Subject: Flexible helium lines for our cryopumps

Hello,

We build cryopumps for vacuum coaters. Each needs a matched pair of flexible helium lines, supply and return, between its compressor and cold head. Fitters connect and part them with the gas charge still inside, so every end needs a self-sealing coupling. We need 1,500 pairs a year and aim to pay under 900 euros a pair.

Each line must measure 2.7 to 3.5 m between sealing faces and turn in a 200 mm radius at its centreline. The pair may weigh 3.5 kg and must ship in a carton 650 x 650 x 150 mm. Working pressure is 24 bar, and the line must not burst below four times that. Lines rest charged at 16.5 bar, in rooms at 10 to 50 °C. No weld may leak more than 1e-8 standard cm³/s of helium.

Our ports are fixed. Each has a male 1-20 UNEF thread starting level with a flat gasket, which takes a ring face 21 mm outside and 17.5 mm inside. A nose reaches 4 mm beyond the gasket and seals on a 14.4 mm circle. Inside it, a sprung poppet is opened by a flat 12.4 mm disc level with the gasket. The ports pass as much as an 8 mm bore; your lines must not be narrower.

At least two turns of thread must hold before gas can pass. Your half may trap no more than 0.2 cm³ of air per connection. Fitters carry 1 inch and 1-3/16 inch spanners and tighten to 60 N m. Worn coupling seals must be replaceable without scrapping the line. Mark each end brightly as pressurised, and give each line a lasting place for a serial number.

We expect a maker of fluid fittings and hose assemblies: machining, presswork, wire and hose machinery, moulding, welding, heat treatment and plating, with outside foundries, forges and stockists.

Regards,
Purchasing, cryopump division

# The design

**What the gas does to a line**

Three cases size the parts.

- Running at 24 bar: pressure stretches a corrugated hose over its mean diameter, (19.8 + 12.7)/2 = 16.25 mm. That is 207 mm² x 2.4 = 500 N.
- Charged and parted: the valve alone holds the gas. On a 17.4 mm sleeve, 24 bar gives 238 mm² x 2.4 = 571 N. The spring adds 41 N, so the valve's anchor carries 612 N.
- Tightening: 60 N m on a 25.4 mm thread gives about 60/(0.2 x 0.0254) = 11.8 kN. This is by far the largest of the three.

An 8 mm bore has 50 mm², which is the least area allowed anywhere.

**Choices that set the layout**

| Question | Chosen | Alternative | Why it loses |
|---|---|---|---|
| Gas barrier | Corrugated stainless core, braided | Plain 12.7 mm metal tube | At 200 mm radius its skin strains 6.35/200 = 3.2%, so each uncoiling bends it permanently |
| Reinforcement | One braid | Two braids | The second adds about 0.5 kg a line and takes the pair to about 3.9 kg |
| Valve | Sleeve sliding round a fixed stem | Sprung central poppet | It would retreat from the port's poppet, and the stiffer spring would decide which opens |
| Nut retention | Lip swaged behind a shoulder | Retaining ring | A 1 mm groove halves the section of the 1.9 mm skirt and adds a piece |
| Hose end | Stub brazed into an adapter | One turned piece | A 28 mm long neck must be cut between two large diameters |

The last choice costs one more joint to leak test.

**Hose and its welded end**

The core has a 12.7 mm bore, because corrugations cost pressure and the line is long. For equal wall friction, the loss per metre is about a tenth of that in an 8 mm bore. Each core is 2,880 mm long. The two ends add 81.3 mm each, giving 3,043 mm between faces.

The braid has 24 carriers at 45 degrees. Each is 0.25 mm thick and 2.7 mm wide, so the metal section is 16 mm². The 500 N thrust then gives 500/(16 x 0.707) = 44 MPa, and about 175 MPa at four times the pressure. The braid covers about 91% of the core.

A collar 10 mm long clamps the braid and keeps bending away from the weld. The core's last fold is flared over the cut wires, and one cap weld joins core, braid and collar. The stub's rim, 22.4 x 20.6 mm, stands on this cap for a second weld made from outside.

**Opening two valves without letting air in**

When parted, the stem head, sleeve and body end flush. The gaps left round the head and the sleeve hold about 0.1 cm³.

The port's nose pushes the sleeve back 4 mm. The valve has 0.1 mm of end play so that its stem can centre, leaving 3.9 mm of lift. Meanwhile the fixed stem head, 12.4 mm across, opens the port's poppet. The sleeve can travel 4.5 mm before it meets the base.

Gas passes between the 10 mm sleeve bore and the 4.8 mm shank, 60 mm², then through three ports in the base, 59 mm². The spring stands outside the ports.

The sleeve's O-ring seals on 17.4 mm and the seat on about 11.6 mm. Pressure therefore helps to close the valve, with 132 mm² x 1.65 = 218 N at resting charge. A metal cone stops the sleeve, so the rubber seat is pressed by only 0.3 mm. The spring gives 41 N shut and 62 N open.

**Holding the halves together**

The nut's mouth stands 7.7 mm past the body's face. Taking off the 3.9 mm lift and a 0.15 mm chamfer leaves 3.65 mm, or 2.9 turns, before the valve opens.

The nut's lip overlaps the shoulder by 1.2 mm a side and bears on 72 mm². The tightening load gives 164 MPa there and 71 MPa in the skirt. It acts 3 mm inside the middle of the skirt's wall, though, and the bending from that has still to be worked out. If it is too much, the skirt must be thicker or hardened.

The body screws onto the adapter with threadlocker and an O-ring. Once the line is vented, and never before, unscrewing the body releases the whole valve from behind, so seals can be renewed while the hose stays welded.

**What each piece is made of, and how**

Price settles the coupling: plated steel, with stainless kept for the pieces that are welded or brazed and for the springs and identity bands. It also settles the core, which is bought by the metre, since 1,500 pairs do not justify a corrugating line.

| Piece, per pair | Material | Process | What that asks of the shape |
|---|---|---|---|
| Core, 2 | 316L | Bought, cut | Last fold flared |
| Braid, 2 lays a line | 304 | Both lays woven in one pass on the core | Straight hose while weaving |
| Collar, 4 | 304 | Turned, crimped | Bore 0.6 mm wider before crimping |
| Stub, 4 | 304 | Turned | Thin weld rim |
| Adapter, 4 | 304 | Turned from hexagon | Thread relief, 0.05 mm braze gap a side |
| Body, 4 | 42CrMo4, zinc | Turned from hexagon | Lead-ins for O-rings |
| Nut, 4 | 23MnB4, zinc | Turned, skirt swaged | Lip open until assembly |
| Stem, 4 | C10C, zinc | Turned, staked | Ductile tail |
| Base, 4 | C45, zinc | Stamped, hardened | Webs as wide as the strip is thick, 2 mm |
| Sleeve, 4 | 11SMnPb30, zinc | Turned | Undercut for the seal |
| Seat seal, 4 | Chloroprene | Moulded on the sleeve | Seat and bead in one piece |
| Spring, 4 | 304 | Coiled | Three active coils |
| Orange band, 4 | PVC | Cut from film | Wrapped, ends not overlapping |
| Identity band, 2 | 304 | Cut, rolled, seam welded, crimped | Goes on before the collar |

Bought besides the core are eight chloroprene O-rings, 17.17 x 1.78 mm, squeezed 21%, and the nylon cable ties.

**Keeping heat away from rubber**

1. Braid the core and cut it. Fit identity band and collars, crimp, flare and cap weld under argon.
2. Braze stub to adapter on the bench, wash off the flux, dry and leak test.
3. Weld these fittings to the hose, then pressure test, dry under vacuum and leak test.
4. Put the nut on the body and swage its skirt. Fit the sleeve O-ring.
5. Assemble sleeve, seal, stem, spring and base, stake the stem, and slide the valve in from behind.
6. Apply the orange band, fit the adapter O-ring and screw on the coupling.
7. Purge, charge, coil in two turns and tie.

**Check against the brief**

| Target | Verdict |
|---|---|
| Length 2.7 to 3.5 m | Met: 3.04 m |
| Bend radius 200 mm | To be tested; the inside of the bend closes by 9.9/200 = 5% |
| Pair under 3.5 kg | Met: 2.85 kg |
| Carton 650 x 650 x 150 mm | Met: about 580 x 510 x 100 mm with tie tails |
| 24 bar | To be tested, above all the base's webs, which bend; braid 44 MPa and stem tail 60 MPa by calculation |
| Rooms at 10 to 50 °C | Met: chloroprene serves from about -35 to 100 °C, and PVC film suits this range; a charge filled at 10 °C reaches 17.5 x 323/283 - 1 = 19 bar at 50 °C |
| Burst at four times | To be tested; each web of the base then bears 775 N, about 700 MPa with both ends held, so its hardness must be set for that first |
| Weld leakage | To be tested on every line |
| Port fit, two spanners | Met: 1-20 UNEF, ring face 21 x 17.5 mm, bead on 14.4 mm, disc 12.4 mm, 25.4 and 30.16 mm flats |
| 60 N m | Not shown yet: 164 MPa at the lip, 170 MPa on the body's sealing face inside its broken edges, but the skirt's bending is missing |
| Area of an 8 mm bore | Met: 59 mm² at the ports |
| Two turns before gas passes | Met: 2.9 |
| Air under 0.2 cm³ | Met: about 0.1 cm³ |
| Seals replaceable | Met: body unscrews; the seat seal is renewed with its staked valve |
| Marking | Serial number met: one steel band a line. Orange band at each end, but its pressure warning isn't drawn yet and must be printed on |
| Price | Not costed; bought core, plated steel and a single braid serve it, but quotes must show under 900 euros a pair |

Weak spots that stay open:

- Zinc plating lies in the helium path. It stays outside the pump's vacuum, but flakes could reach the cold head: the buyer must allow it, or these pieces become stainless.
- The body wall is only 1.4 mm over its rear thread; its stress at the joint's 61 N m must be worked out.
- No dust plugs are supplied, so faces must be wiped before connecting and plugged in storage. Four plugs a pair must be added, or the buyer asked to provide them.
- Supply and return lines are alike, and only the number on the identity band tells them apart; the band must also read supply or return.
- A line whose core leaks is scrapped; the brief asks only for renewable seals.

design.py (build123d, millimetres) builds the pieces and their assembly, and ends with product, the parts list, where each made piece names the folder of its shop programs. Its other words: bodies: what moves as one, the first standing still; joins: how the copies of a body hold; joints: a tree, each at 0 in the pose drawn; flexible: thin and springy; stops: copies that meet at the end of a range; springs: their two ends; order: each copy with the way it comes from, and how far; show: about six seconds of the product at work; part_of: the larger machine; in_place: wound, tied or threaded where it sits; yearly: how many are made in a year; spec: the ratings, loads, sizes and flows of such a product; fills: oil, gas, sand, potting or vacuum in a vessel, not drawn.

FILE: design.py
"""A coiled pair of helium flex lines for a cryopump, each with two size 8 female self-sealing couplings."""
import functools
import math

from build123d import *


# The pieces of a line end share one origin, on the axis at the back of the coupling body; +z points to the mouth.
EDGE = 0.3  # broken edges
BREAK = 0.15  # on edges that seal or carry load
PITCH = 1.27  # 20 threads an inch
LEAD_L, LEAD_H = 1.3, 0.6  # the sleeve's lead-in, which opens its O-ring
RING_BORE, RING_CORD = 17.17, 1.78  # O-ring AS568-017
GLAND_H, GLAND_W = 1.4, 2.4  # squeezes the O-rings 21%
PLAY = 0.1

HOSE_BORE, CORE_D, CORE_WALL = 12.7, 19.8, 0.2  # 1/2 inch corrugated tube
FOLD_PITCH, FOLD_WALL = 5, 0.35  # the wall taken radially through the flanks
BRAID_D, WEAVE_PITCH, CARRIERS = 21.2, 5.4, 12  # carriers of each hand, laid at 45 degrees, over two and under two
CARRIER_W, CARRIER_T = 3.8, 0.25
HANDS = {"right": 1, "left": -1}
HOSE_END, HOSE_STRAIGHT = -47.5, 25
COLLAR_D, COLLAR_L = 23, 10
GRIP_D, CRIMP = 20.9, 0.6  # collar and identity band are made wider by CRIMP, and closed on the braid's crests to this bore
TAG_W, TAG_T = 13, 0.5  # identity band
LABEL_Z, LABEL_W, LABEL_T, LABEL_WRAP = -41.5, 20, 0.2, 358  # orange band, and the degrees that it goes round

TUBE_D, DOME_D, DOME_L, DOME_R, ROOT_R, WELD_BEVEL = 12.7, 24, 4, 3, 1, 0.8  # 1/2 inch tube end
TUBE_BORE, TUBE_END = 10.5, -5
CUP_D, CUP_DEPTH, CUP_R = 20.6, 2, 1.5  # hollows the dome to a rim that the weld goes through

HEX_AF = 25.4  # 1 inch spanner, on adapter and body
ADAPTER_CORNERS, ADAPTER_HEX_L, BOSS_D, BOSS_END = 28.5, 5.5, 19, -15
JOINT_THREAD, JOINT_MINOR, JOINT_L, RELIEF_W = 22.23, 21.1, 8, 2  # 7/8-20 UNEF between adapter and body, with threadlocker
JOINT_BORE, ADAPTER_GLAND_Z, FUNNEL_D, FUNNEL_Z = 20.1, 9.8, 14.5, 6.5

BODY_D, BODY_L, BODY_CORNERS, BODY_HEX = 25, 19.5, 27.8, (6.5, 14.5)
NECK_D, FLANGE_D, FLANGE_Z = 20.4, 23.2, (23.1, 30.5)  # the shoulder that the nut pulls on
FACE_D, FACE_Z = 21, 33.8  # seats on the flat gasket of the size 8 male half, six threads inside the nut's mouth
BODY_THREAD_L, BODY_RELIEF_D, BODY_GLAND_Z = 6.8, 22.4, 25.5

NUT_AF, NUT_CORNERS, NUT_HEX = 30.16, 33, (32.5, 41.5)  # 1-3/16 inch spanner
NUT_THREAD, NUT_MINOR = 25.4, 24.1  # 1-20 UNEF-2B, takes the size 8 male half
SKIRT_D, SKIRT_END_D, SKIRT_Z = 29.8, 26.4, 20
# The skirt's inside as turned and as swaged; every cross-section keeps its area.
LIP_OPEN_D, LIP_FLARE_D, CHAMBER_D = 23.5, 25.1, 26  # as turned: the lip at its face and at the rim
LIP_DISH = 0.3  # the lip's face is turned as a cone, which the swaging tips square
LIP_D, LIP_ROOT_D = 20.8, 23.6  # as swaged: 1.2 a side behind the shoulder, and 0.2 clear round it

STROKE, TRAVEL = 4, 4.5  # of the male nose, and of the sleeve to its stop
BASE_D, BASE_HOLE, BASE_Z, BASE_T = 19.9, 3.7, 13.3, 2
END_PLAY = 0.1  # the valve lies unfastened, so that its stem centres in the seat
PORTS, PORT_IN, PORT_R, SPOKE_W = 3, 7.7, 1, 2
HEAD_D, HEAD_LAND, SEAT_ANGLE, SHANK_D = 12.4, 1.2, 30, 4.8
RIVET_D, RIVET_HEAD_D, RIVET_HEAD_H = 3.6, 5.4, 1.8  # bears 230 MPa at four times the working pressure
SLEEVE_D, SLEEVE_BORE, POCKET_D, POCKET_Z = 17.4, 10, 15.8, 29.8  # the spring stands in a pocket of the sleeve
SEAL_D, SEAL_Z, KEY_D, KEY_W = 15.2, 31, 16, 1  # the seal's recess, and the undercut that keys it in
SEAT_D, SEAT_Z, SEAT_R = 11.1, 32.3, 0.3  # the seat's edge, which the stem's cone presses in by 0.3
MOUTH_D, BEAD_H, BEAD_FOOT, BEAD_W = 13.6, 0.4, 0.5, 0.3  # with seat and bead pressed home the rubber fills 86% of its room
SPRING_D, SPRING_WIRE, SPRING_COILS, SPRING_FREE = 15.5, 1.5, 3, 22.2  # 41 N shut, 62 N open

BASE_TOP = BASE_Z + BASE_T
NOSE_END = BASE_Z - END_PLAY
LIFT = STROKE - END_PLAY
REACH = NUT_HEX[1] - FACE_Z
TAIL_Z = BASE_TOP + TRAVEL
PORT_OUT = SPRING_D - 2 * SPRING_WIRE
LIP_Z = FLANGE_Z[0] - PLAY
WELD_Z = HOSE_END + CORE_WALL
WEAVE_R = (BRAID_D + CORE_D) / 4
WEAVE_RISE = (BRAID_D - CARRIER_T) / 2 - WEAVE_R
TAG_Z = WELD_Z - COLLAR_L - TAG_W
SEAT_TAPER = 2 * math.tan(math.radians(SEAT_ANGLE))
CONE_TOP = FACE_Z - HEAD_LAND
THROAT_Z = CONE_TOP - (HEAD_D - SLEEVE_BORE) / SEAT_TAPER
SHANK_TOP = THROAT_Z - (SLEEVE_BORE - SHANK_D) / 2
STOP_D = HEAD_D - (CONE_TOP - SEAL_Z) * SEAT_TAPER

# How each hose lies: x, y and the height of its underside, from its left end to its right end.
LAY = {
    "Supply": [(-96, -197, 57), (39, -179, 33), (120, -131, 5), (166, -59, 0), (174, 52, 0), (121, 149, 0), (77, 184, 0),
               (-70, 208, 0), (-188, 160, 1), (-239, 63, 5), (-220, -112, 11), (-166, -182, 16), (-50, -236, 36),
               (-10, -237, 43), (70, -209, 47), (166, -109, 41), (186, 17, 44), (136, 112, 47), (-27, 183, 47), (-57, 181, 45),
               (-217, 43, 13), (-220, -47, 2.5), (-174, -139, 1), (-89, -213, 8), (18, -231, 2), (89, -237, 6)],
    "Return": [(-48, -220, 52), (62, -193, 35), (96, -168, 32), (145, -96, 24), (150, 113, 22), (38, 193, 21), (-65, 196, 18),
               (-125, 166, 6), (-189, 80, 0), (-200, -31, 4), (-133, -160, 17), (-49, -201, 8), (54, -209, 15),
               (146, -173, 5), (225, -65, 0), (240, 45, 0), (205, 167, 0), (105, 256, 0), (15, 259, 0), (-100, 233, 5),
               (-168, 188, 19), (-227, 43, 32), (-184, -81, 33), (-93, -183, 36), (-38, -216, 28), (39, -230, 25)],
}
# Heading, rise and roll of each line's left and right end, in degrees.
AIM = {"Supply": [(182, 1, -15), (-7, 1.5, 35)], "Return": [(185, 10, 5), (1.5, 6, 30)]}

# Cable ties, each in its own plane: the centres that it bends round, and its heads as (bend, angle, tip of the tail).
LEFT_TIE = dict(width=3.6, thick=1.2, head=(4.6, 6.4, 6.2), radius=10, heads=[(2, -25, (96, 6, 15))],
                bends=[(-21.2, 36.9), (-5.5, 17.6), (18.7, 22.7), (20.7, 46.7), (8.2, 69.4), (-20.4, 70)])
RIGHT_TIE = dict(width=4.8, thick=1.3, head=(5.6, 8, 7.9), radius=10.5, heads=[(0, 155, (-100, 29, -16)), (2, -45, (100, 4, -15))],
                 bends=[(-30.2, 37.9), (-33.5, 13.1), (25.8, 40.6), (-20.9, 59.2)])
LEFT_TIE_AT = Plane((-104, -200, 0), x_dir=(0.28, 1, 0), z_dir=(1, -0.28, -0.18)).location
RIGHT_TIE_AT = Plane((44, -200, 0), x_dir=(-0.04, 1, 0), z_dir=(1, 0.04, -0.08)).location


def end_place(line, side):
    """Where the left (0) or right (-1) end of a line stands."""
    heading, rise, roll = AIM[line][side]
    return Pos(LAY[line][side]) * Pos(Z=BRAID_D / 2) * Rot(Z=heading) * Rot(Y=90 - rise) * Rot(Z=roll) * Pos(Z=HOSE_STRAIGHT - HOSE_END)


LINE_OF = {1: "Supply", 2: "Supply", 3: "Return", 4: "Return"}
ENDS = {n: end_place(line, 0 if n % 2 else -1) for n, line in LINE_OF.items()}


def at(n, z):
    """A point of end n."""
    return (ENDS[n] * Pos(Z=z)).position


def out(n):
    """The way that the mouth of end n looks."""
    return Plane(ENDS[n]).z_dir


@functools.cache
def hose_stations(line, pitch, inset=0):
    """Planes across a hose from its right end on, two to a pitch; the first and the last lie inset from its ends."""
    left, right = (n for n in ENDS if LINE_OF[n] == line)
    with BuildLine() as middle:
        coil = Spline([(x, y, z + BRAID_D / 2) for x, y, z in LAY[line]], tangents=(-out(left), out(right)), tangent_scalars=(1, 1))
        Line(at(left, HOSE_END), coil @ 0)
        Line(coil @ 1, at(right, HOSE_END))
    path = middle.wire()
    last, first = 2 * round(path.length / pitch), inset / path.length
    ways = [(path @ u, -(path % u)) for u in (first + (1 - 2 * first) * k / last for k in range(last, -1, -1))]
    return [Plane(point, x_dir=way.cross(Vector(0, 0, 1)), z_dir=way) for point, way in ways]


def make_core(line):
    stations = hose_stations(line, FOLD_PITCH)
    radii = (CORE_D / 2 - FOLD_WALL, HOSE_BORE / 2)
    outside = [Wire.make_circle(radii[k % 2] + FOLD_WALL, plane) for k, plane in enumerate(stations)]
    inside = [Wire.make_circle(radii[k % 2], plane) for k, plane in enumerate(stations)]

    def flare(end, way):
        """The last fold, laid out over the braid's cut wires to meet the collar in the cap weld."""
        face = end.offset(way * CORE_WALL)
        return [Wire.make_circle(GRIP_D / 2, end), Wire.make_circle(GRIP_D / 2, face), Wire.make_circle(radii[0], face)]

    return Solid.make_loft([*outside, *flare(stations[-1], 1), *reversed(inside), *reversed(flare(stations[0], -1)), outside[0]], ruled=True)


def make_braid(line, hand):
    """The carriers of one hand lie over those of the other in one row and under them in the next, and the two mingle where they change."""
    stations = hose_stations(line, 4 * WEAVE_PITCH)
    crests = range(HANDS[hand], 2 * CARRIERS - 1, 4)

    def ring(plane, foot, crest):
        return Wire.make_polygon([plane.from_local_coords(Vector(foot if side else crest, 0).rotate(Axis.Z, 180 / CARRIERS * (k + side)))
                                  for k in crests for side in (-1, 0, 1)])

    outside = [ring(plane, WEAVE_R + CARRIER_T, BRAID_D / 2) for plane in stations]
    inside = [ring(plane, WEAVE_R, BRAID_D / 2 - CARRIER_T) for plane in reversed(stations)]
    return Solid.make_loft([*outside, *inside, outside[0]], ruled=True)


def corner_chamfer(flats, corners):
    """The diameter at which a hexagon's 30 degree chamfer starts, and its length."""
    face = flats - 0.4
    return face, (corners - face) / 2 * math.tan(math.radians(30))


def hexagon(flats, corners, z0, z1):
    """A length of hexagon bar, its corners turned down and chamfered."""
    face, drop = corner_chamfer(flats, corners)
    with BuildPart() as bar:
        with BuildSketch(Plane.XZ):
            Polygon((0, z0), (face / 2, z0), (corners / 2, z0 + drop), (corners / 2, z1 - drop), (face / 2, z1), (0, z1), align=None)
        revolve(axis=Axis.Z)
        with BuildSketch(Plane.XY.offset(z0)):
            RegularPolygon(flats / 2, 6, major_radius=False)
        extrude(amount=z1 - z0, mode=Mode.INTERSECT)
    return bar.part


def gland(mouth, floor, z):
    """The corners of an O-ring groove, from z upward."""
    edge = mouth + math.copysign(BREAK, floor - mouth)
    return [(mouth, z - BREAK), (edge, z), (floor, z), (floor, z + GLAND_W), (edge, z + GLAND_W), (mouth, z + GLAND_W + BREAK)]


def make_collar(wider=0):
    with BuildPart() as collar:
        with BuildSketch(Plane.XY.offset(WELD_Z)):
            Circle((COLLAR_D + wider) / 2)
            Circle((GRIP_D + wider) / 2, mode=Mode.SUBTRACT)
        extrude(amount=-COLLAR_L)
        chamfer(collar.edges().group_by(Axis.Z)[0], EDGE)
    return collar.part


def make_stub():
    """The domed reducer and its tube; the dome's bevelled rim stands on the hose's cap weld."""
    with BuildPart() as stub:
        with BuildSketch(Plane.XZ) as half:
            with Locations((0, WELD_Z)):
                Rectangle(DOME_D / 2, DOME_L, align=Align.MIN)
            fillet(half.vertices().group_by(Axis.X)[-1].sort_by(Axis.Y)[-1], DOME_R)
            chamfer(half.vertices().group_by(Axis.X)[-1].sort_by(Axis.Y)[0], WELD_BEVEL)
            with Locations((0, WELD_Z)):
                Rectangle(TUBE_D / 2, TUBE_END - WELD_Z, align=Align.MIN)
                Rectangle(CUP_D / 2, CUP_DEPTH, align=Align.MIN, mode=Mode.SUBTRACT)
            fillet(half.vertices().sort_by_distance((TUBE_D / 2, WELD_Z + DOME_L))[0], ROOT_R)
            fillet(half.vertices().sort_by_distance((CUP_D / 2, WELD_Z + CUP_DEPTH))[0], CUP_R)
        revolve(axis=Axis.Z)
        chamfer(stub.edges().filter_by(GeomType.CIRCLE).sort_by(Axis.Z)[-1], EDGE)
        Hole(TUBE_BORE / 2)
    return stub.part


def make_adapter():
    nose, thread, socket = (JOINT_BORE - PLAY) / 2, JOINT_THREAD / 2, (TUBE_D + PLAY) / 2
    with BuildPart() as adapter:
        add(hexagon(HEX_AF, ADAPTER_CORNERS, -ADAPTER_HEX_L, 0))
        with BuildSketch(Plane.XZ):  # boss, thread and nose with its O-ring groove
            Polygon((0, BOSS_END), (BOSS_D / 2 - EDGE, BOSS_END), (BOSS_D / 2, BOSS_END + EDGE), (BOSS_D / 2, 0), (nose, 0),
                    (nose, RELIEF_W), (thread, RELIEF_W), (thread, JOINT_L - thread + nose), (nose, JOINT_L),
                    *gland(nose, JOINT_BORE / 2 - GLAND_H, ADAPTER_GLAND_Z),
                    (nose, NOSE_END - EDGE), (nose - EDGE, NOSE_END), (0, NOSE_END), align=None)
        revolve(axis=Axis.Z)
        with BuildSketch(Plane.XZ):  # braze socket, bore and the funnel to the ports
            Polygon((0, BOSS_END), (socket + EDGE, BOSS_END), (socket, BOSS_END + EDGE), (socket, TUBE_END), (TUBE_BORE / 2, TUBE_END),
                    (TUBE_BORE / 2, FUNNEL_Z), (FUNNEL_D / 2, NOSE_END), (0, NOSE_END), align=None)
        revolve(axis=Axis.Z, mode=Mode.SUBTRACT)
    return adapter.part


def make_body():
    barrel, neck, flange, nose, bore, guide = (d / 2 for d in (BODY_D, NECK_D, FLANGE_D, FACE_D, JOINT_BORE, SLEEVE_D + PLAY))
    thread, relief_end = JOINT_THREAD / 2, BODY_THREAD_L + RELIEF_W
    with BuildPart() as body:
        add(hexagon(HEX_AF, BODY_CORNERS, *BODY_HEX))
        with BuildSketch(Plane.XZ):  # barrel, neck for the nut's lip, flange and nose
            Polygon((0, 0), (barrel - EDGE, 0), (barrel, EDGE), (barrel, BODY_L - EDGE), (barrel - EDGE, BODY_L), (neck, BODY_L),
                    (neck, FLANGE_Z[0]), (flange - BREAK, FLANGE_Z[0]), (flange, FLANGE_Z[0] + BREAK), (flange, FLANGE_Z[1] - EDGE),
                    (flange - EDGE, FLANGE_Z[1]), (nose, FLANGE_Z[1]), (nose, FACE_Z - EDGE), (nose - EDGE, FACE_Z), (0, FACE_Z), align=None)
        revolve(axis=Axis.Z)
        with BuildSketch(Plane.XZ):  # thread, relief, seal bore, step for the base, guide bore with its O-ring groove
            Polygon((0, 0), (thread, 0), (thread, BODY_THREAD_L), (BODY_RELIEF_D / 2, BODY_THREAD_L), (BODY_RELIEF_D / 2, relief_end),
                    (JOINT_MINOR / 2, relief_end), (bore, ADAPTER_GLAND_Z), (bore, BASE_TOP), (guide + EDGE, BASE_TOP),
                    (guide, BASE_TOP + EDGE), *gland(guide, SLEEVE_D / 2 + GLAND_H, BODY_GLAND_Z),
                    (guide, FACE_Z - 2 * EDGE), (guide + EDGE, FACE_Z), (0, FACE_Z), align=None)
        revolve(axis=Axis.Z, mode=Mode.SUBTRACT)
    return body.part


def make_nut(closed=True):
    """Turned with a straight skirt, which a polished die swages in behind the body's flange."""
    back, mouth = NUT_HEX
    thread, chamber = NUT_THREAD / 2, CHAMBER_D / 2
    with BuildPart() as nut:
        add(hexagon(NUT_AF, NUT_CORNERS, back, mouth))
        with BuildSketch(Plane.XZ):  # thread and countersink
            Polygon((0, back), (thread, back), (thread, mouth - BREAK), (thread + BREAK, mouth), (0, mouth), align=None)
        revolve(axis=Axis.Z, mode=Mode.SUBTRACT)
        with BuildSketch(Plane.XZ):  # skirt and lip
            if closed:
                with BuildLine():
                    root = Line((SKIRT_D / 2, back), (chamber, back))
                    lip = Polyline((SKIRT_END_D / 2, SKIRT_Z + EDGE), (SKIRT_END_D / 2 - EDGE, SKIRT_Z), (LIP_D / 2, SKIRT_Z),
                                   (LIP_D / 2, LIP_Z), (LIP_ROOT_D / 2, LIP_Z))
                    for side in (0, 1):
                        TangentArc(root @ side, lip @ side, tangent=(0, -1))
                make_face()
            else:
                Polygon((chamber, back), (chamber, LIP_Z + LIP_DISH / 2), (LIP_OPEN_D / 2, LIP_Z - LIP_DISH / 2), (LIP_FLARE_D / 2, SKIRT_Z),
                        (SKIRT_D / 2 - EDGE, SKIRT_Z), (SKIRT_D / 2, SKIRT_Z + EDGE), (SKIRT_D / 2, back), align=None)
        revolve(axis=Axis.Z)
    return nut.part


def make_stem(staked=True):
    head, shank, rivet = HEAD_D / 2, SHANK_D / 2, RIVET_D / 2
    with BuildPart() as stem:
        with BuildSketch(Plane.XZ):
            Polygon((0, BASE_Z), (rivet, BASE_Z), (rivet, BASE_TOP), (shank, BASE_TOP), (shank, SHANK_TOP), (SLEEVE_BORE / 2, THROAT_Z),
                    (head, CONE_TOP), (head, FACE_Z - EDGE), (head - EDGE, FACE_Z), (0, FACE_Z), align=None)
        revolve(axis=Axis.Z)
        tail_d = RIVET_HEAD_D if staked else RIVET_D
        with BuildSketch(Plane.XY.offset(BASE_Z)):
            Circle(tail_d / 2)
        extrude(amount=-RIVET_HEAD_H * (RIVET_HEAD_D / tail_d) ** 2)
        chamfer(stem.edges().sort_by(Axis.Z)[0], EDGE)
    return stem.part


def make_base():
    with BuildSketch() as ports:
        Circle(PORT_OUT / 2)
        Circle(PORT_IN / 2, mode=Mode.SUBTRACT)
        with PolarLocations(PORT_OUT / 2, PORTS):
            Rectangle(PORT_OUT, SPOKE_W, mode=Mode.SUBTRACT)
        fillet(ports.vertices(), PORT_R)
    with BuildPart() as base:
        with BuildSketch(Plane.XY.offset(BASE_Z)):
            Circle(BASE_D / 2)
            Circle(BASE_HOLE / 2, mode=Mode.SUBTRACT)
            add(ports.sketch, mode=Mode.SUBTRACT)
        extrude(amount=BASE_T)
    return base.part


def make_sleeve():
    skin, pocket, bore, recess, key = (d / 2 for d in (SLEEVE_D, POCKET_D, SLEEVE_BORE, SEAL_D, KEY_D))
    with BuildPart() as sleeve:
        with BuildSketch(Plane.XZ):  # sliding face
            Polygon((0, TAIL_Z), (skin - EDGE, TAIL_Z), (skin, TAIL_Z + EDGE), (skin, FACE_Z - LEAD_L), (skin - LEAD_H, FACE_Z),
                    (0, FACE_Z), align=None)
        revolve(axis=Axis.Z)
        with BuildSketch(Plane.XZ):  # spring pocket, throat, the cone that stops on the stem, and the seal's undercut recess
            Polygon((0, TAIL_Z), (pocket, TAIL_Z), (pocket, POCKET_Z), (bore, POCKET_Z), (bore, THROAT_Z), (STOP_D / 2, SEAL_Z),
                    (key, SEAL_Z), (key, SEAL_Z + KEY_W), (recess, SEAL_Z + KEY_W), (recess, FACE_Z), (0, FACE_Z), align=None)
        revolve(axis=Axis.Z, mode=Mode.SUBTRACT)
    return sleeve.part


def make_seat_seal():
    """Drawn as moulded. Its seat shuts on the stem; its bead seals on the male nose until the body seats."""
    seat, mouth, recess, key = (d / 2 for d in (SEAT_D, MOUTH_D, SEAL_D, KEY_D))
    bead = (mouth + recess) / 2
    with BuildPart() as seal:
        with BuildSketch(Plane.XZ) as section:
            Polygon((seat, SEAL_Z), (key, SEAL_Z), (key, SEAL_Z + KEY_W), (recess, SEAL_Z + KEY_W), (recess, FACE_Z - BEAD_FOOT),
                    (bead + BEAD_W / 2, FACE_Z + BEAD_H), (bead - BEAD_W / 2, FACE_Z + BEAD_H), (mouth, FACE_Z - BEAD_FOOT),
                    (mouth, SEAT_Z), (seat, SEAT_Z), align=None)
            fillet(section.vertices().filter_by(lambda corner: math.isclose(corner.Y, SEAT_Z)), SEAT_R)
        revolve(axis=Axis.Z)
    return seal.part


def make_spring():
    with BuildPart() as spring:
        with BuildSketch():
            Circle(SPRING_D / 2)
            Circle(SPRING_D / 2 - SPRING_WIRE, mode=Mode.SUBTRACT)
        extrude(amount=POCKET_Z - BASE_TOP)
    return spring.part


def make_o_ring():
    with BuildPart() as ring:
        Torus((RING_BORE + RING_CORD) / 2, RING_CORD / 2)
    return ring.part


def band(bore, thick, z, width, degrees=360):
    with BuildPart() as wrap:
        with BuildSketch(Plane.XZ), Locations((bore / 2, z)):
            Rectangle(thick, width, align=Align.MIN)
        revolve(axis=Axis.Z, revolution_arc=degrees)
    return wrap.part


def make_orange_band():
    return band(TUBE_D, LABEL_T, LABEL_Z, LABEL_W, LABEL_WRAP)


def make_identity_band(wider=0):
    """A closed ring: rolled strip with a laser-welded seam."""
    return band(GRIP_D + wider, TAG_T, TAG_Z, TAG_W)


def make_tie(width, thick, head, radius, bends, heads):
    with BuildPart() as tie:
        with BuildSketch():
            centres = Polygon(*bends, align=None, mode=Mode.PRIVATE)
            offset(centres, radius + thick)
            offset(centres, radius, mode=Mode.SUBTRACT)
        extrude(amount=width / 2, both=True)
        for bend, angle, tip in heads:
            way = Vector(1, 0).rotate(Axis.Z, angle)
            seat = Plane(Vector(bends[bend]) + way * (radius + EDGE), x_dir=(0, 0, 1), z_dir=way)
            with BuildSketch(seat):
                RectangleRounded(head[2], head[1], thick)
            extrude(amount=head[0])
            fillet(tie.faces().sort_by_distance(seat.offset(head[0]).origin)[0].edges(), 0.8 * thick)
            with BuildSketch(seat.offset(head[0])):
                Rectangle(width, thick)
            with BuildLine():
                Bezier(seat.offset(head[0]).origin, seat.offset(2 * head[0]).origin, tip)
            sweep()
    return tie.part


if __name__ == "__main__":
    collar, stub, adapter, body, nut = make_collar(), make_stub(), make_adapter(), make_body(), make_nut()
    stem, base, sleeve, seat_seal, spring = make_stem(), make_base(), make_sleeve(), make_seat_seal(), make_spring()
    o_ring, orange_band, identity_band = make_o_ring(), make_orange_band(), make_identity_band()
    assembly = Compound(children=[
        make_core("Supply"),  # Supply core-1
        make_braid("Supply", "right"),  # Supply braid right lay-1
        make_braid("Supply", "left"),  # Supply braid left lay-1
        make_core("Return"),  # Return core-1
        make_braid("Return", "right"),  # Return braid right lay-1
        make_braid("Return", "left"),  # Return braid left lay-1
        *[ENDS[n] * collar for n in ENDS],  # Collar
        *[ENDS[n] * stub for n in ENDS],  # Stub
        *[ENDS[n] * adapter for n in ENDS],  # Adapter
        *[ENDS[n] * Pos(Z=ADAPTER_GLAND_Z + GLAND_W / 2) * o_ring for n in ENDS],  # Adapter O-ring
        *[ENDS[n] * body for n in ENDS],  # Coupling body
        *[ENDS[n] * Pos(Z=BODY_GLAND_Z + GLAND_W / 2) * o_ring for n in ENDS],  # Sleeve O-ring
        *[ENDS[n] * nut for n in ENDS],  # Swivel nut
        *[ENDS[n] * stem for n in ENDS],  # Valve stem
        *[ENDS[n] * base for n in ENDS],  # Ported base
        *[ENDS[n] * sleeve for n in ENDS],  # Valve sleeve
        *[ENDS[n] * seat_seal for n in ENDS],  # Seat seal
        *[ENDS[n] * Pos(Z=BASE_TOP) * spring for n in ENDS],  # Valve spring
        *[ENDS[n] * orange_band for n in ENDS],  # Orange band
        *[ENDS[n] * identity_band for n in (2, 4)],  # Identity band
        LEFT_TIE_AT * make_tie(**LEFT_TIE),  # Left cable tie-1
        RIGHT_TIE_AT * make_tie(**RIGHT_TIE),  # Right cable tie-1
    ])


def put(piece, n, way, travel):
    """A step that brings a piece or group along the axis of end n: from the mouth (1) or from the hose (-1)."""
    return {"put": [f"{piece}-{n}"], "from": out(n) * way, "travel": travel}


def fitting_steps(n):
    """Stub and adapter are brazed on the bench, washed free of flux, dried and leak tested before they meet the hose."""
    return [{"group": f"fitting-{n}", "steps": [{"put": [f"Stub-{n}"]}, put("Adapter", n, 1, 15)]}, put("@fitting", n, 1, 15)]


def coupling_steps(n):
    valve = [{"put": [f"Valve sleeve-{n}"]}, put("Seat seal", n, 1, 10), put("Valve stem", n, 1, 30),
             put("Valve spring", n, -1, 25), put("Ported base", n, -1, 10)]
    coupling = [{"put": [f"Coupling body-{n}"]}, put("Swivel nut", n, 1, 25), put("Sleeve O-ring", n, 1, 20),
                {"group": f"valve-{n}", "steps": valve}, put("@valve", n, -1, 45)]
    return [{"put": [f"Orange band-{n}"], "in_place": "wound"}, put("Adapter O-ring", n, 1, 10),
            {"group": f"coupling-{n}", "steps": coupling}, put("@coupling", n, 1, 20)]


def thread(male, d, z0, z1):
    return [{"male": male, "d": d, "pitch": PITCH, "from": [0, 0, z0], "to": [0, 0, z1]}]


def made(folder, material, finish, **more):
    return {"folder": folder, "material": material, "finish": finish, **more}


# The core comes off the drum and is braided here; a large hose works also corrugates its own
CORE = "annular corrugated stainless tube 1/2 inch, unbraided, by the metre, cut to 2880"
BRAID = {line: [f"{line} braid {hand} lay-1" for hand in HANDS] for line in LAY}
O_RING = {"bought": f"ORING {RING_BORE}x{RING_CORD}", "material": "rubber CR", "finish": "black rubber"}
TIE = {"material": "pa66", "finish": "natural white nylon", "flexible": True}

product = {
    "name": "Helium flex lines for a cryopump",
    "yearly": 1500,
    "part_of": "cryopump and its helium compressor",
    "pieces": {
        **{f"{line} core": {"bought": f"{CORE} ({line.lower()})", "material": "stainless steel 316L", "finish": "stainless steel",
                            "grams": 560, "flexible": True} for line in LAY},
        **{f"{line} braid {hand} lay": made(f"{line.lower()}_braid_{hand}", "stainless steel 304", "stainless steel", flexible=True)
           for line in LAY for hand in HANDS},
        "Collar": made("collar", "stainless steel 304", "stainless steel", set=True),
        "Stub": made("stub", "stainless steel 304", "stainless steel"),
        "Adapter": made("adapter", "stainless steel 304", "stainless steel", threads=thread(True, JOINT_THREAD, RELIEF_W, JOINT_L)),
        "Coupling body": made("body", "alloy steel 42CrMo4", "zinc steel", threads=thread(False, JOINT_THREAD, 0, BODY_THREAD_L)),
        "Swivel nut": made("nut", "bolt steel 23MnB4", "zinc steel", set=True, threads=thread(False, NUT_THREAD, *NUT_HEX)),
        "Valve stem": made("stem", "cold-heading steel C10C", "zinc steel", set=True),
        "Ported base": made("base", "steel C45", "zinc steel"),
        "Valve sleeve": made("sleeve", "free-cutting steel 11SMnPb30", "zinc steel"),
        "Seat seal": made("seat_seal", "rubber CR", "black rubber"),
        "Valve spring": made("spring", "stainless steel 304", "stainless steel"),
        "Orange band": made("orange_band", "PVC", "#f4561d plastic", flexible=True),
        "Identity band": made("identity_band", "stainless steel 304", "stainless steel", set=True),
        "Adapter O-ring": O_RING,
        "Sleeve O-ring": O_RING,
        "Left cable tie": {"bought": "cable tie 3.6 x 300, nylon, 180 N", "grams": 1.4, **TIE},
        "Right cable tie": {"bought": "cable tie 4.8 x 200, nylon, 220 N, two joined head to tail", "grams": 2.8, **TIE},
    },
    "bodies": {
        "lines": ["Supply core-1"],  # once untied, each hose bends freely down to a radius of about 124
        **{f"nut {n}": [f"Swivel nut-{n}"] for n in ENDS},
        **{f"sleeve {n}": [f"Valve sleeve-{n}", f"Seat seal-{n}"] for n in ENDS},
    },
    "joins": [
        *([f"Collar-{n}", lay, "crimp"] for n in ENDS for lay in BRAID[LINE_OF[n]]),
        # The cap weld: TIG on the open hose end, under argon, fuses the core's flare, the braid's wires and the collar's rim
        *([f"Collar-{n}", layer, "weld"] for n, line in LINE_OF.items() for layer in (f"{line} core-1", *BRAID[line])),
        # The second weld fills the bevel from outside, and joins the stub's rim to that cap
        *([f"Stub-{n}", f"Collar-{n}", "weld"] for n in ENDS),
        *([f"Adapter-{n}", f"Stub-{n}", "solder"] for n in ENDS),  # silver brazed by torch
        *([f"Valve stem-{n}", f"Ported base-{n}", "stake"] for n in ENDS),
        *([f"Seat seal-{n}", f"Valve sleeve-{n}", "overmould"] for n in ENDS),  # keyed in, and bonded as it cures
        *([f"Coupling body-{n}", f"Adapter-{n}", "glue"] for n in ENDS),  # threadlocker; the thread, at 47 to 61 N m, carries the load
        *([f"Orange band-{n}", f"Stub-{n}", "glue"] for n in ENDS),  # self-adhesive
        *([f"Identity band-{n // 2}", lay, "crimp"] for n in (2, 4) for lay in BRAID[LINE_OF[n]]),
        *(["Left cable tie-1", other, "tie"] for other in (BRAID["Supply"][0], BRAID["Return"][0])),
        *(["Right cable tie-1", other, "tie"] for other in (BRAID["Supply"][0], "Identity band-2")),
    ],
    # In use a nut screws onto the machine's male half, whose nose pushes the sleeve back one pitch a turn
    "joints": [
        *({"name": f"nut {n}", "type": "hinge", "on": "lines", "moves": f"nut {n}",
           "at": at(n, FLANGE_Z[0]), "axis": out(n)} for n in ENDS),
        *({"name": f"valve {n}", "type": "slide", "on": "lines", "moves": f"sleeve {n}",
           "at": at(n, POCKET_Z), "axis": -out(n), "range": [0, TRAVEL]} for n in ENDS),
    ],
    "stops": [{"joint": f"valve {n}", "at": where, "between": [f"Valve sleeve-{n}", f"{piece}-{n}"]}
              for n in ENDS for where, piece in ((0, "Valve stem"), (TRAVEL, "Ported base"))],
    "springs": [{"copy": f"Valve spring-{n}", "from": ["lines", at(n, BASE_TOP)], "to": [f"sleeve {n}", at(n, POCKET_Z)]} for n in ENDS],
    "fills": [{"in": f"{line} core-1", "of": "helium", "litres": 0.58} for line in LAY],  # at 16.5 bar
    # A maker braids both lays in one pass, then welds, leak tests and vacuum dries each line straight, screws the couplings on,
    # purges and charges the line through them, and coils the pair last
    "order": [
        *({"put": [layer], "in_place": "wound"} for line in LAY for layer in (f"{line} core-1", *BRAID[line])),
        *({"put": [f"Identity band-{n // 2}"], "from": out(n), "travel": 30} for n in (2, 4)),
        *(put("Collar", n, 1, 15) for n in ENDS),
        *(step for n in ENDS for step in fitting_steps(n)),
        *(step for n in ENDS for step in coupling_steps(n)),
        {"put": ["Left cable tie-1", "Right cable tie-1"], "in_place": "tied"},
    ],
    # Connecting and parting: the nuts take three turns of the male thread, and three more open the valves
    "show": [{"move": {**{f"nut {n}": round(360 * engaged / PITCH) for n in ENDS}, **{f"valve {n}": lift for n in ENDS}}, "seconds": 1.5}
             for engaged, lift in ((REACH - LIFT, 0), (REACH, LIFT), (REACH - LIFT, 0), (0, 0))],
    "spec": {
        "bar": 24,
        "range_c": [10, 50],
        "grams": 2850,
        "meets": ["helium"],
        "wetted": [*(f"{line} core-1" for line in LAY),
                   *(f"{piece}-{n}" for n in ENDS for piece in ("Stub", "Adapter", "Adapter O-ring", "Coupling body", "Sleeve O-ring",
                                                                "Ported base", "Valve spring", "Valve sleeve", "Seat seal", "Valve stem"))],
        "mates": [[f"Swivel nut-{n}", "1-20 UNEF", at(n, NUT_HEX[1]), out(n)] for n in ENDS],
        "loads": [{"in": f"{piece}-1", "bar": 24} for piece in ("Stub", "Adapter", "Coupling body", "Valve sleeve")],
        "flows": [{"of": "helium", "bar": 24, "bore": 8, "in": at(a, FACE_Z + 1), "out": at(b, FACE_Z + 1),
                   "open": {f"valve {a}": LIFT, f"valve {b}": LIFT}, "shut": {f"valve {a}": 0, f"valve {b}": 0}} for a, b in ((1, 2), (4, 3))],
    },
}
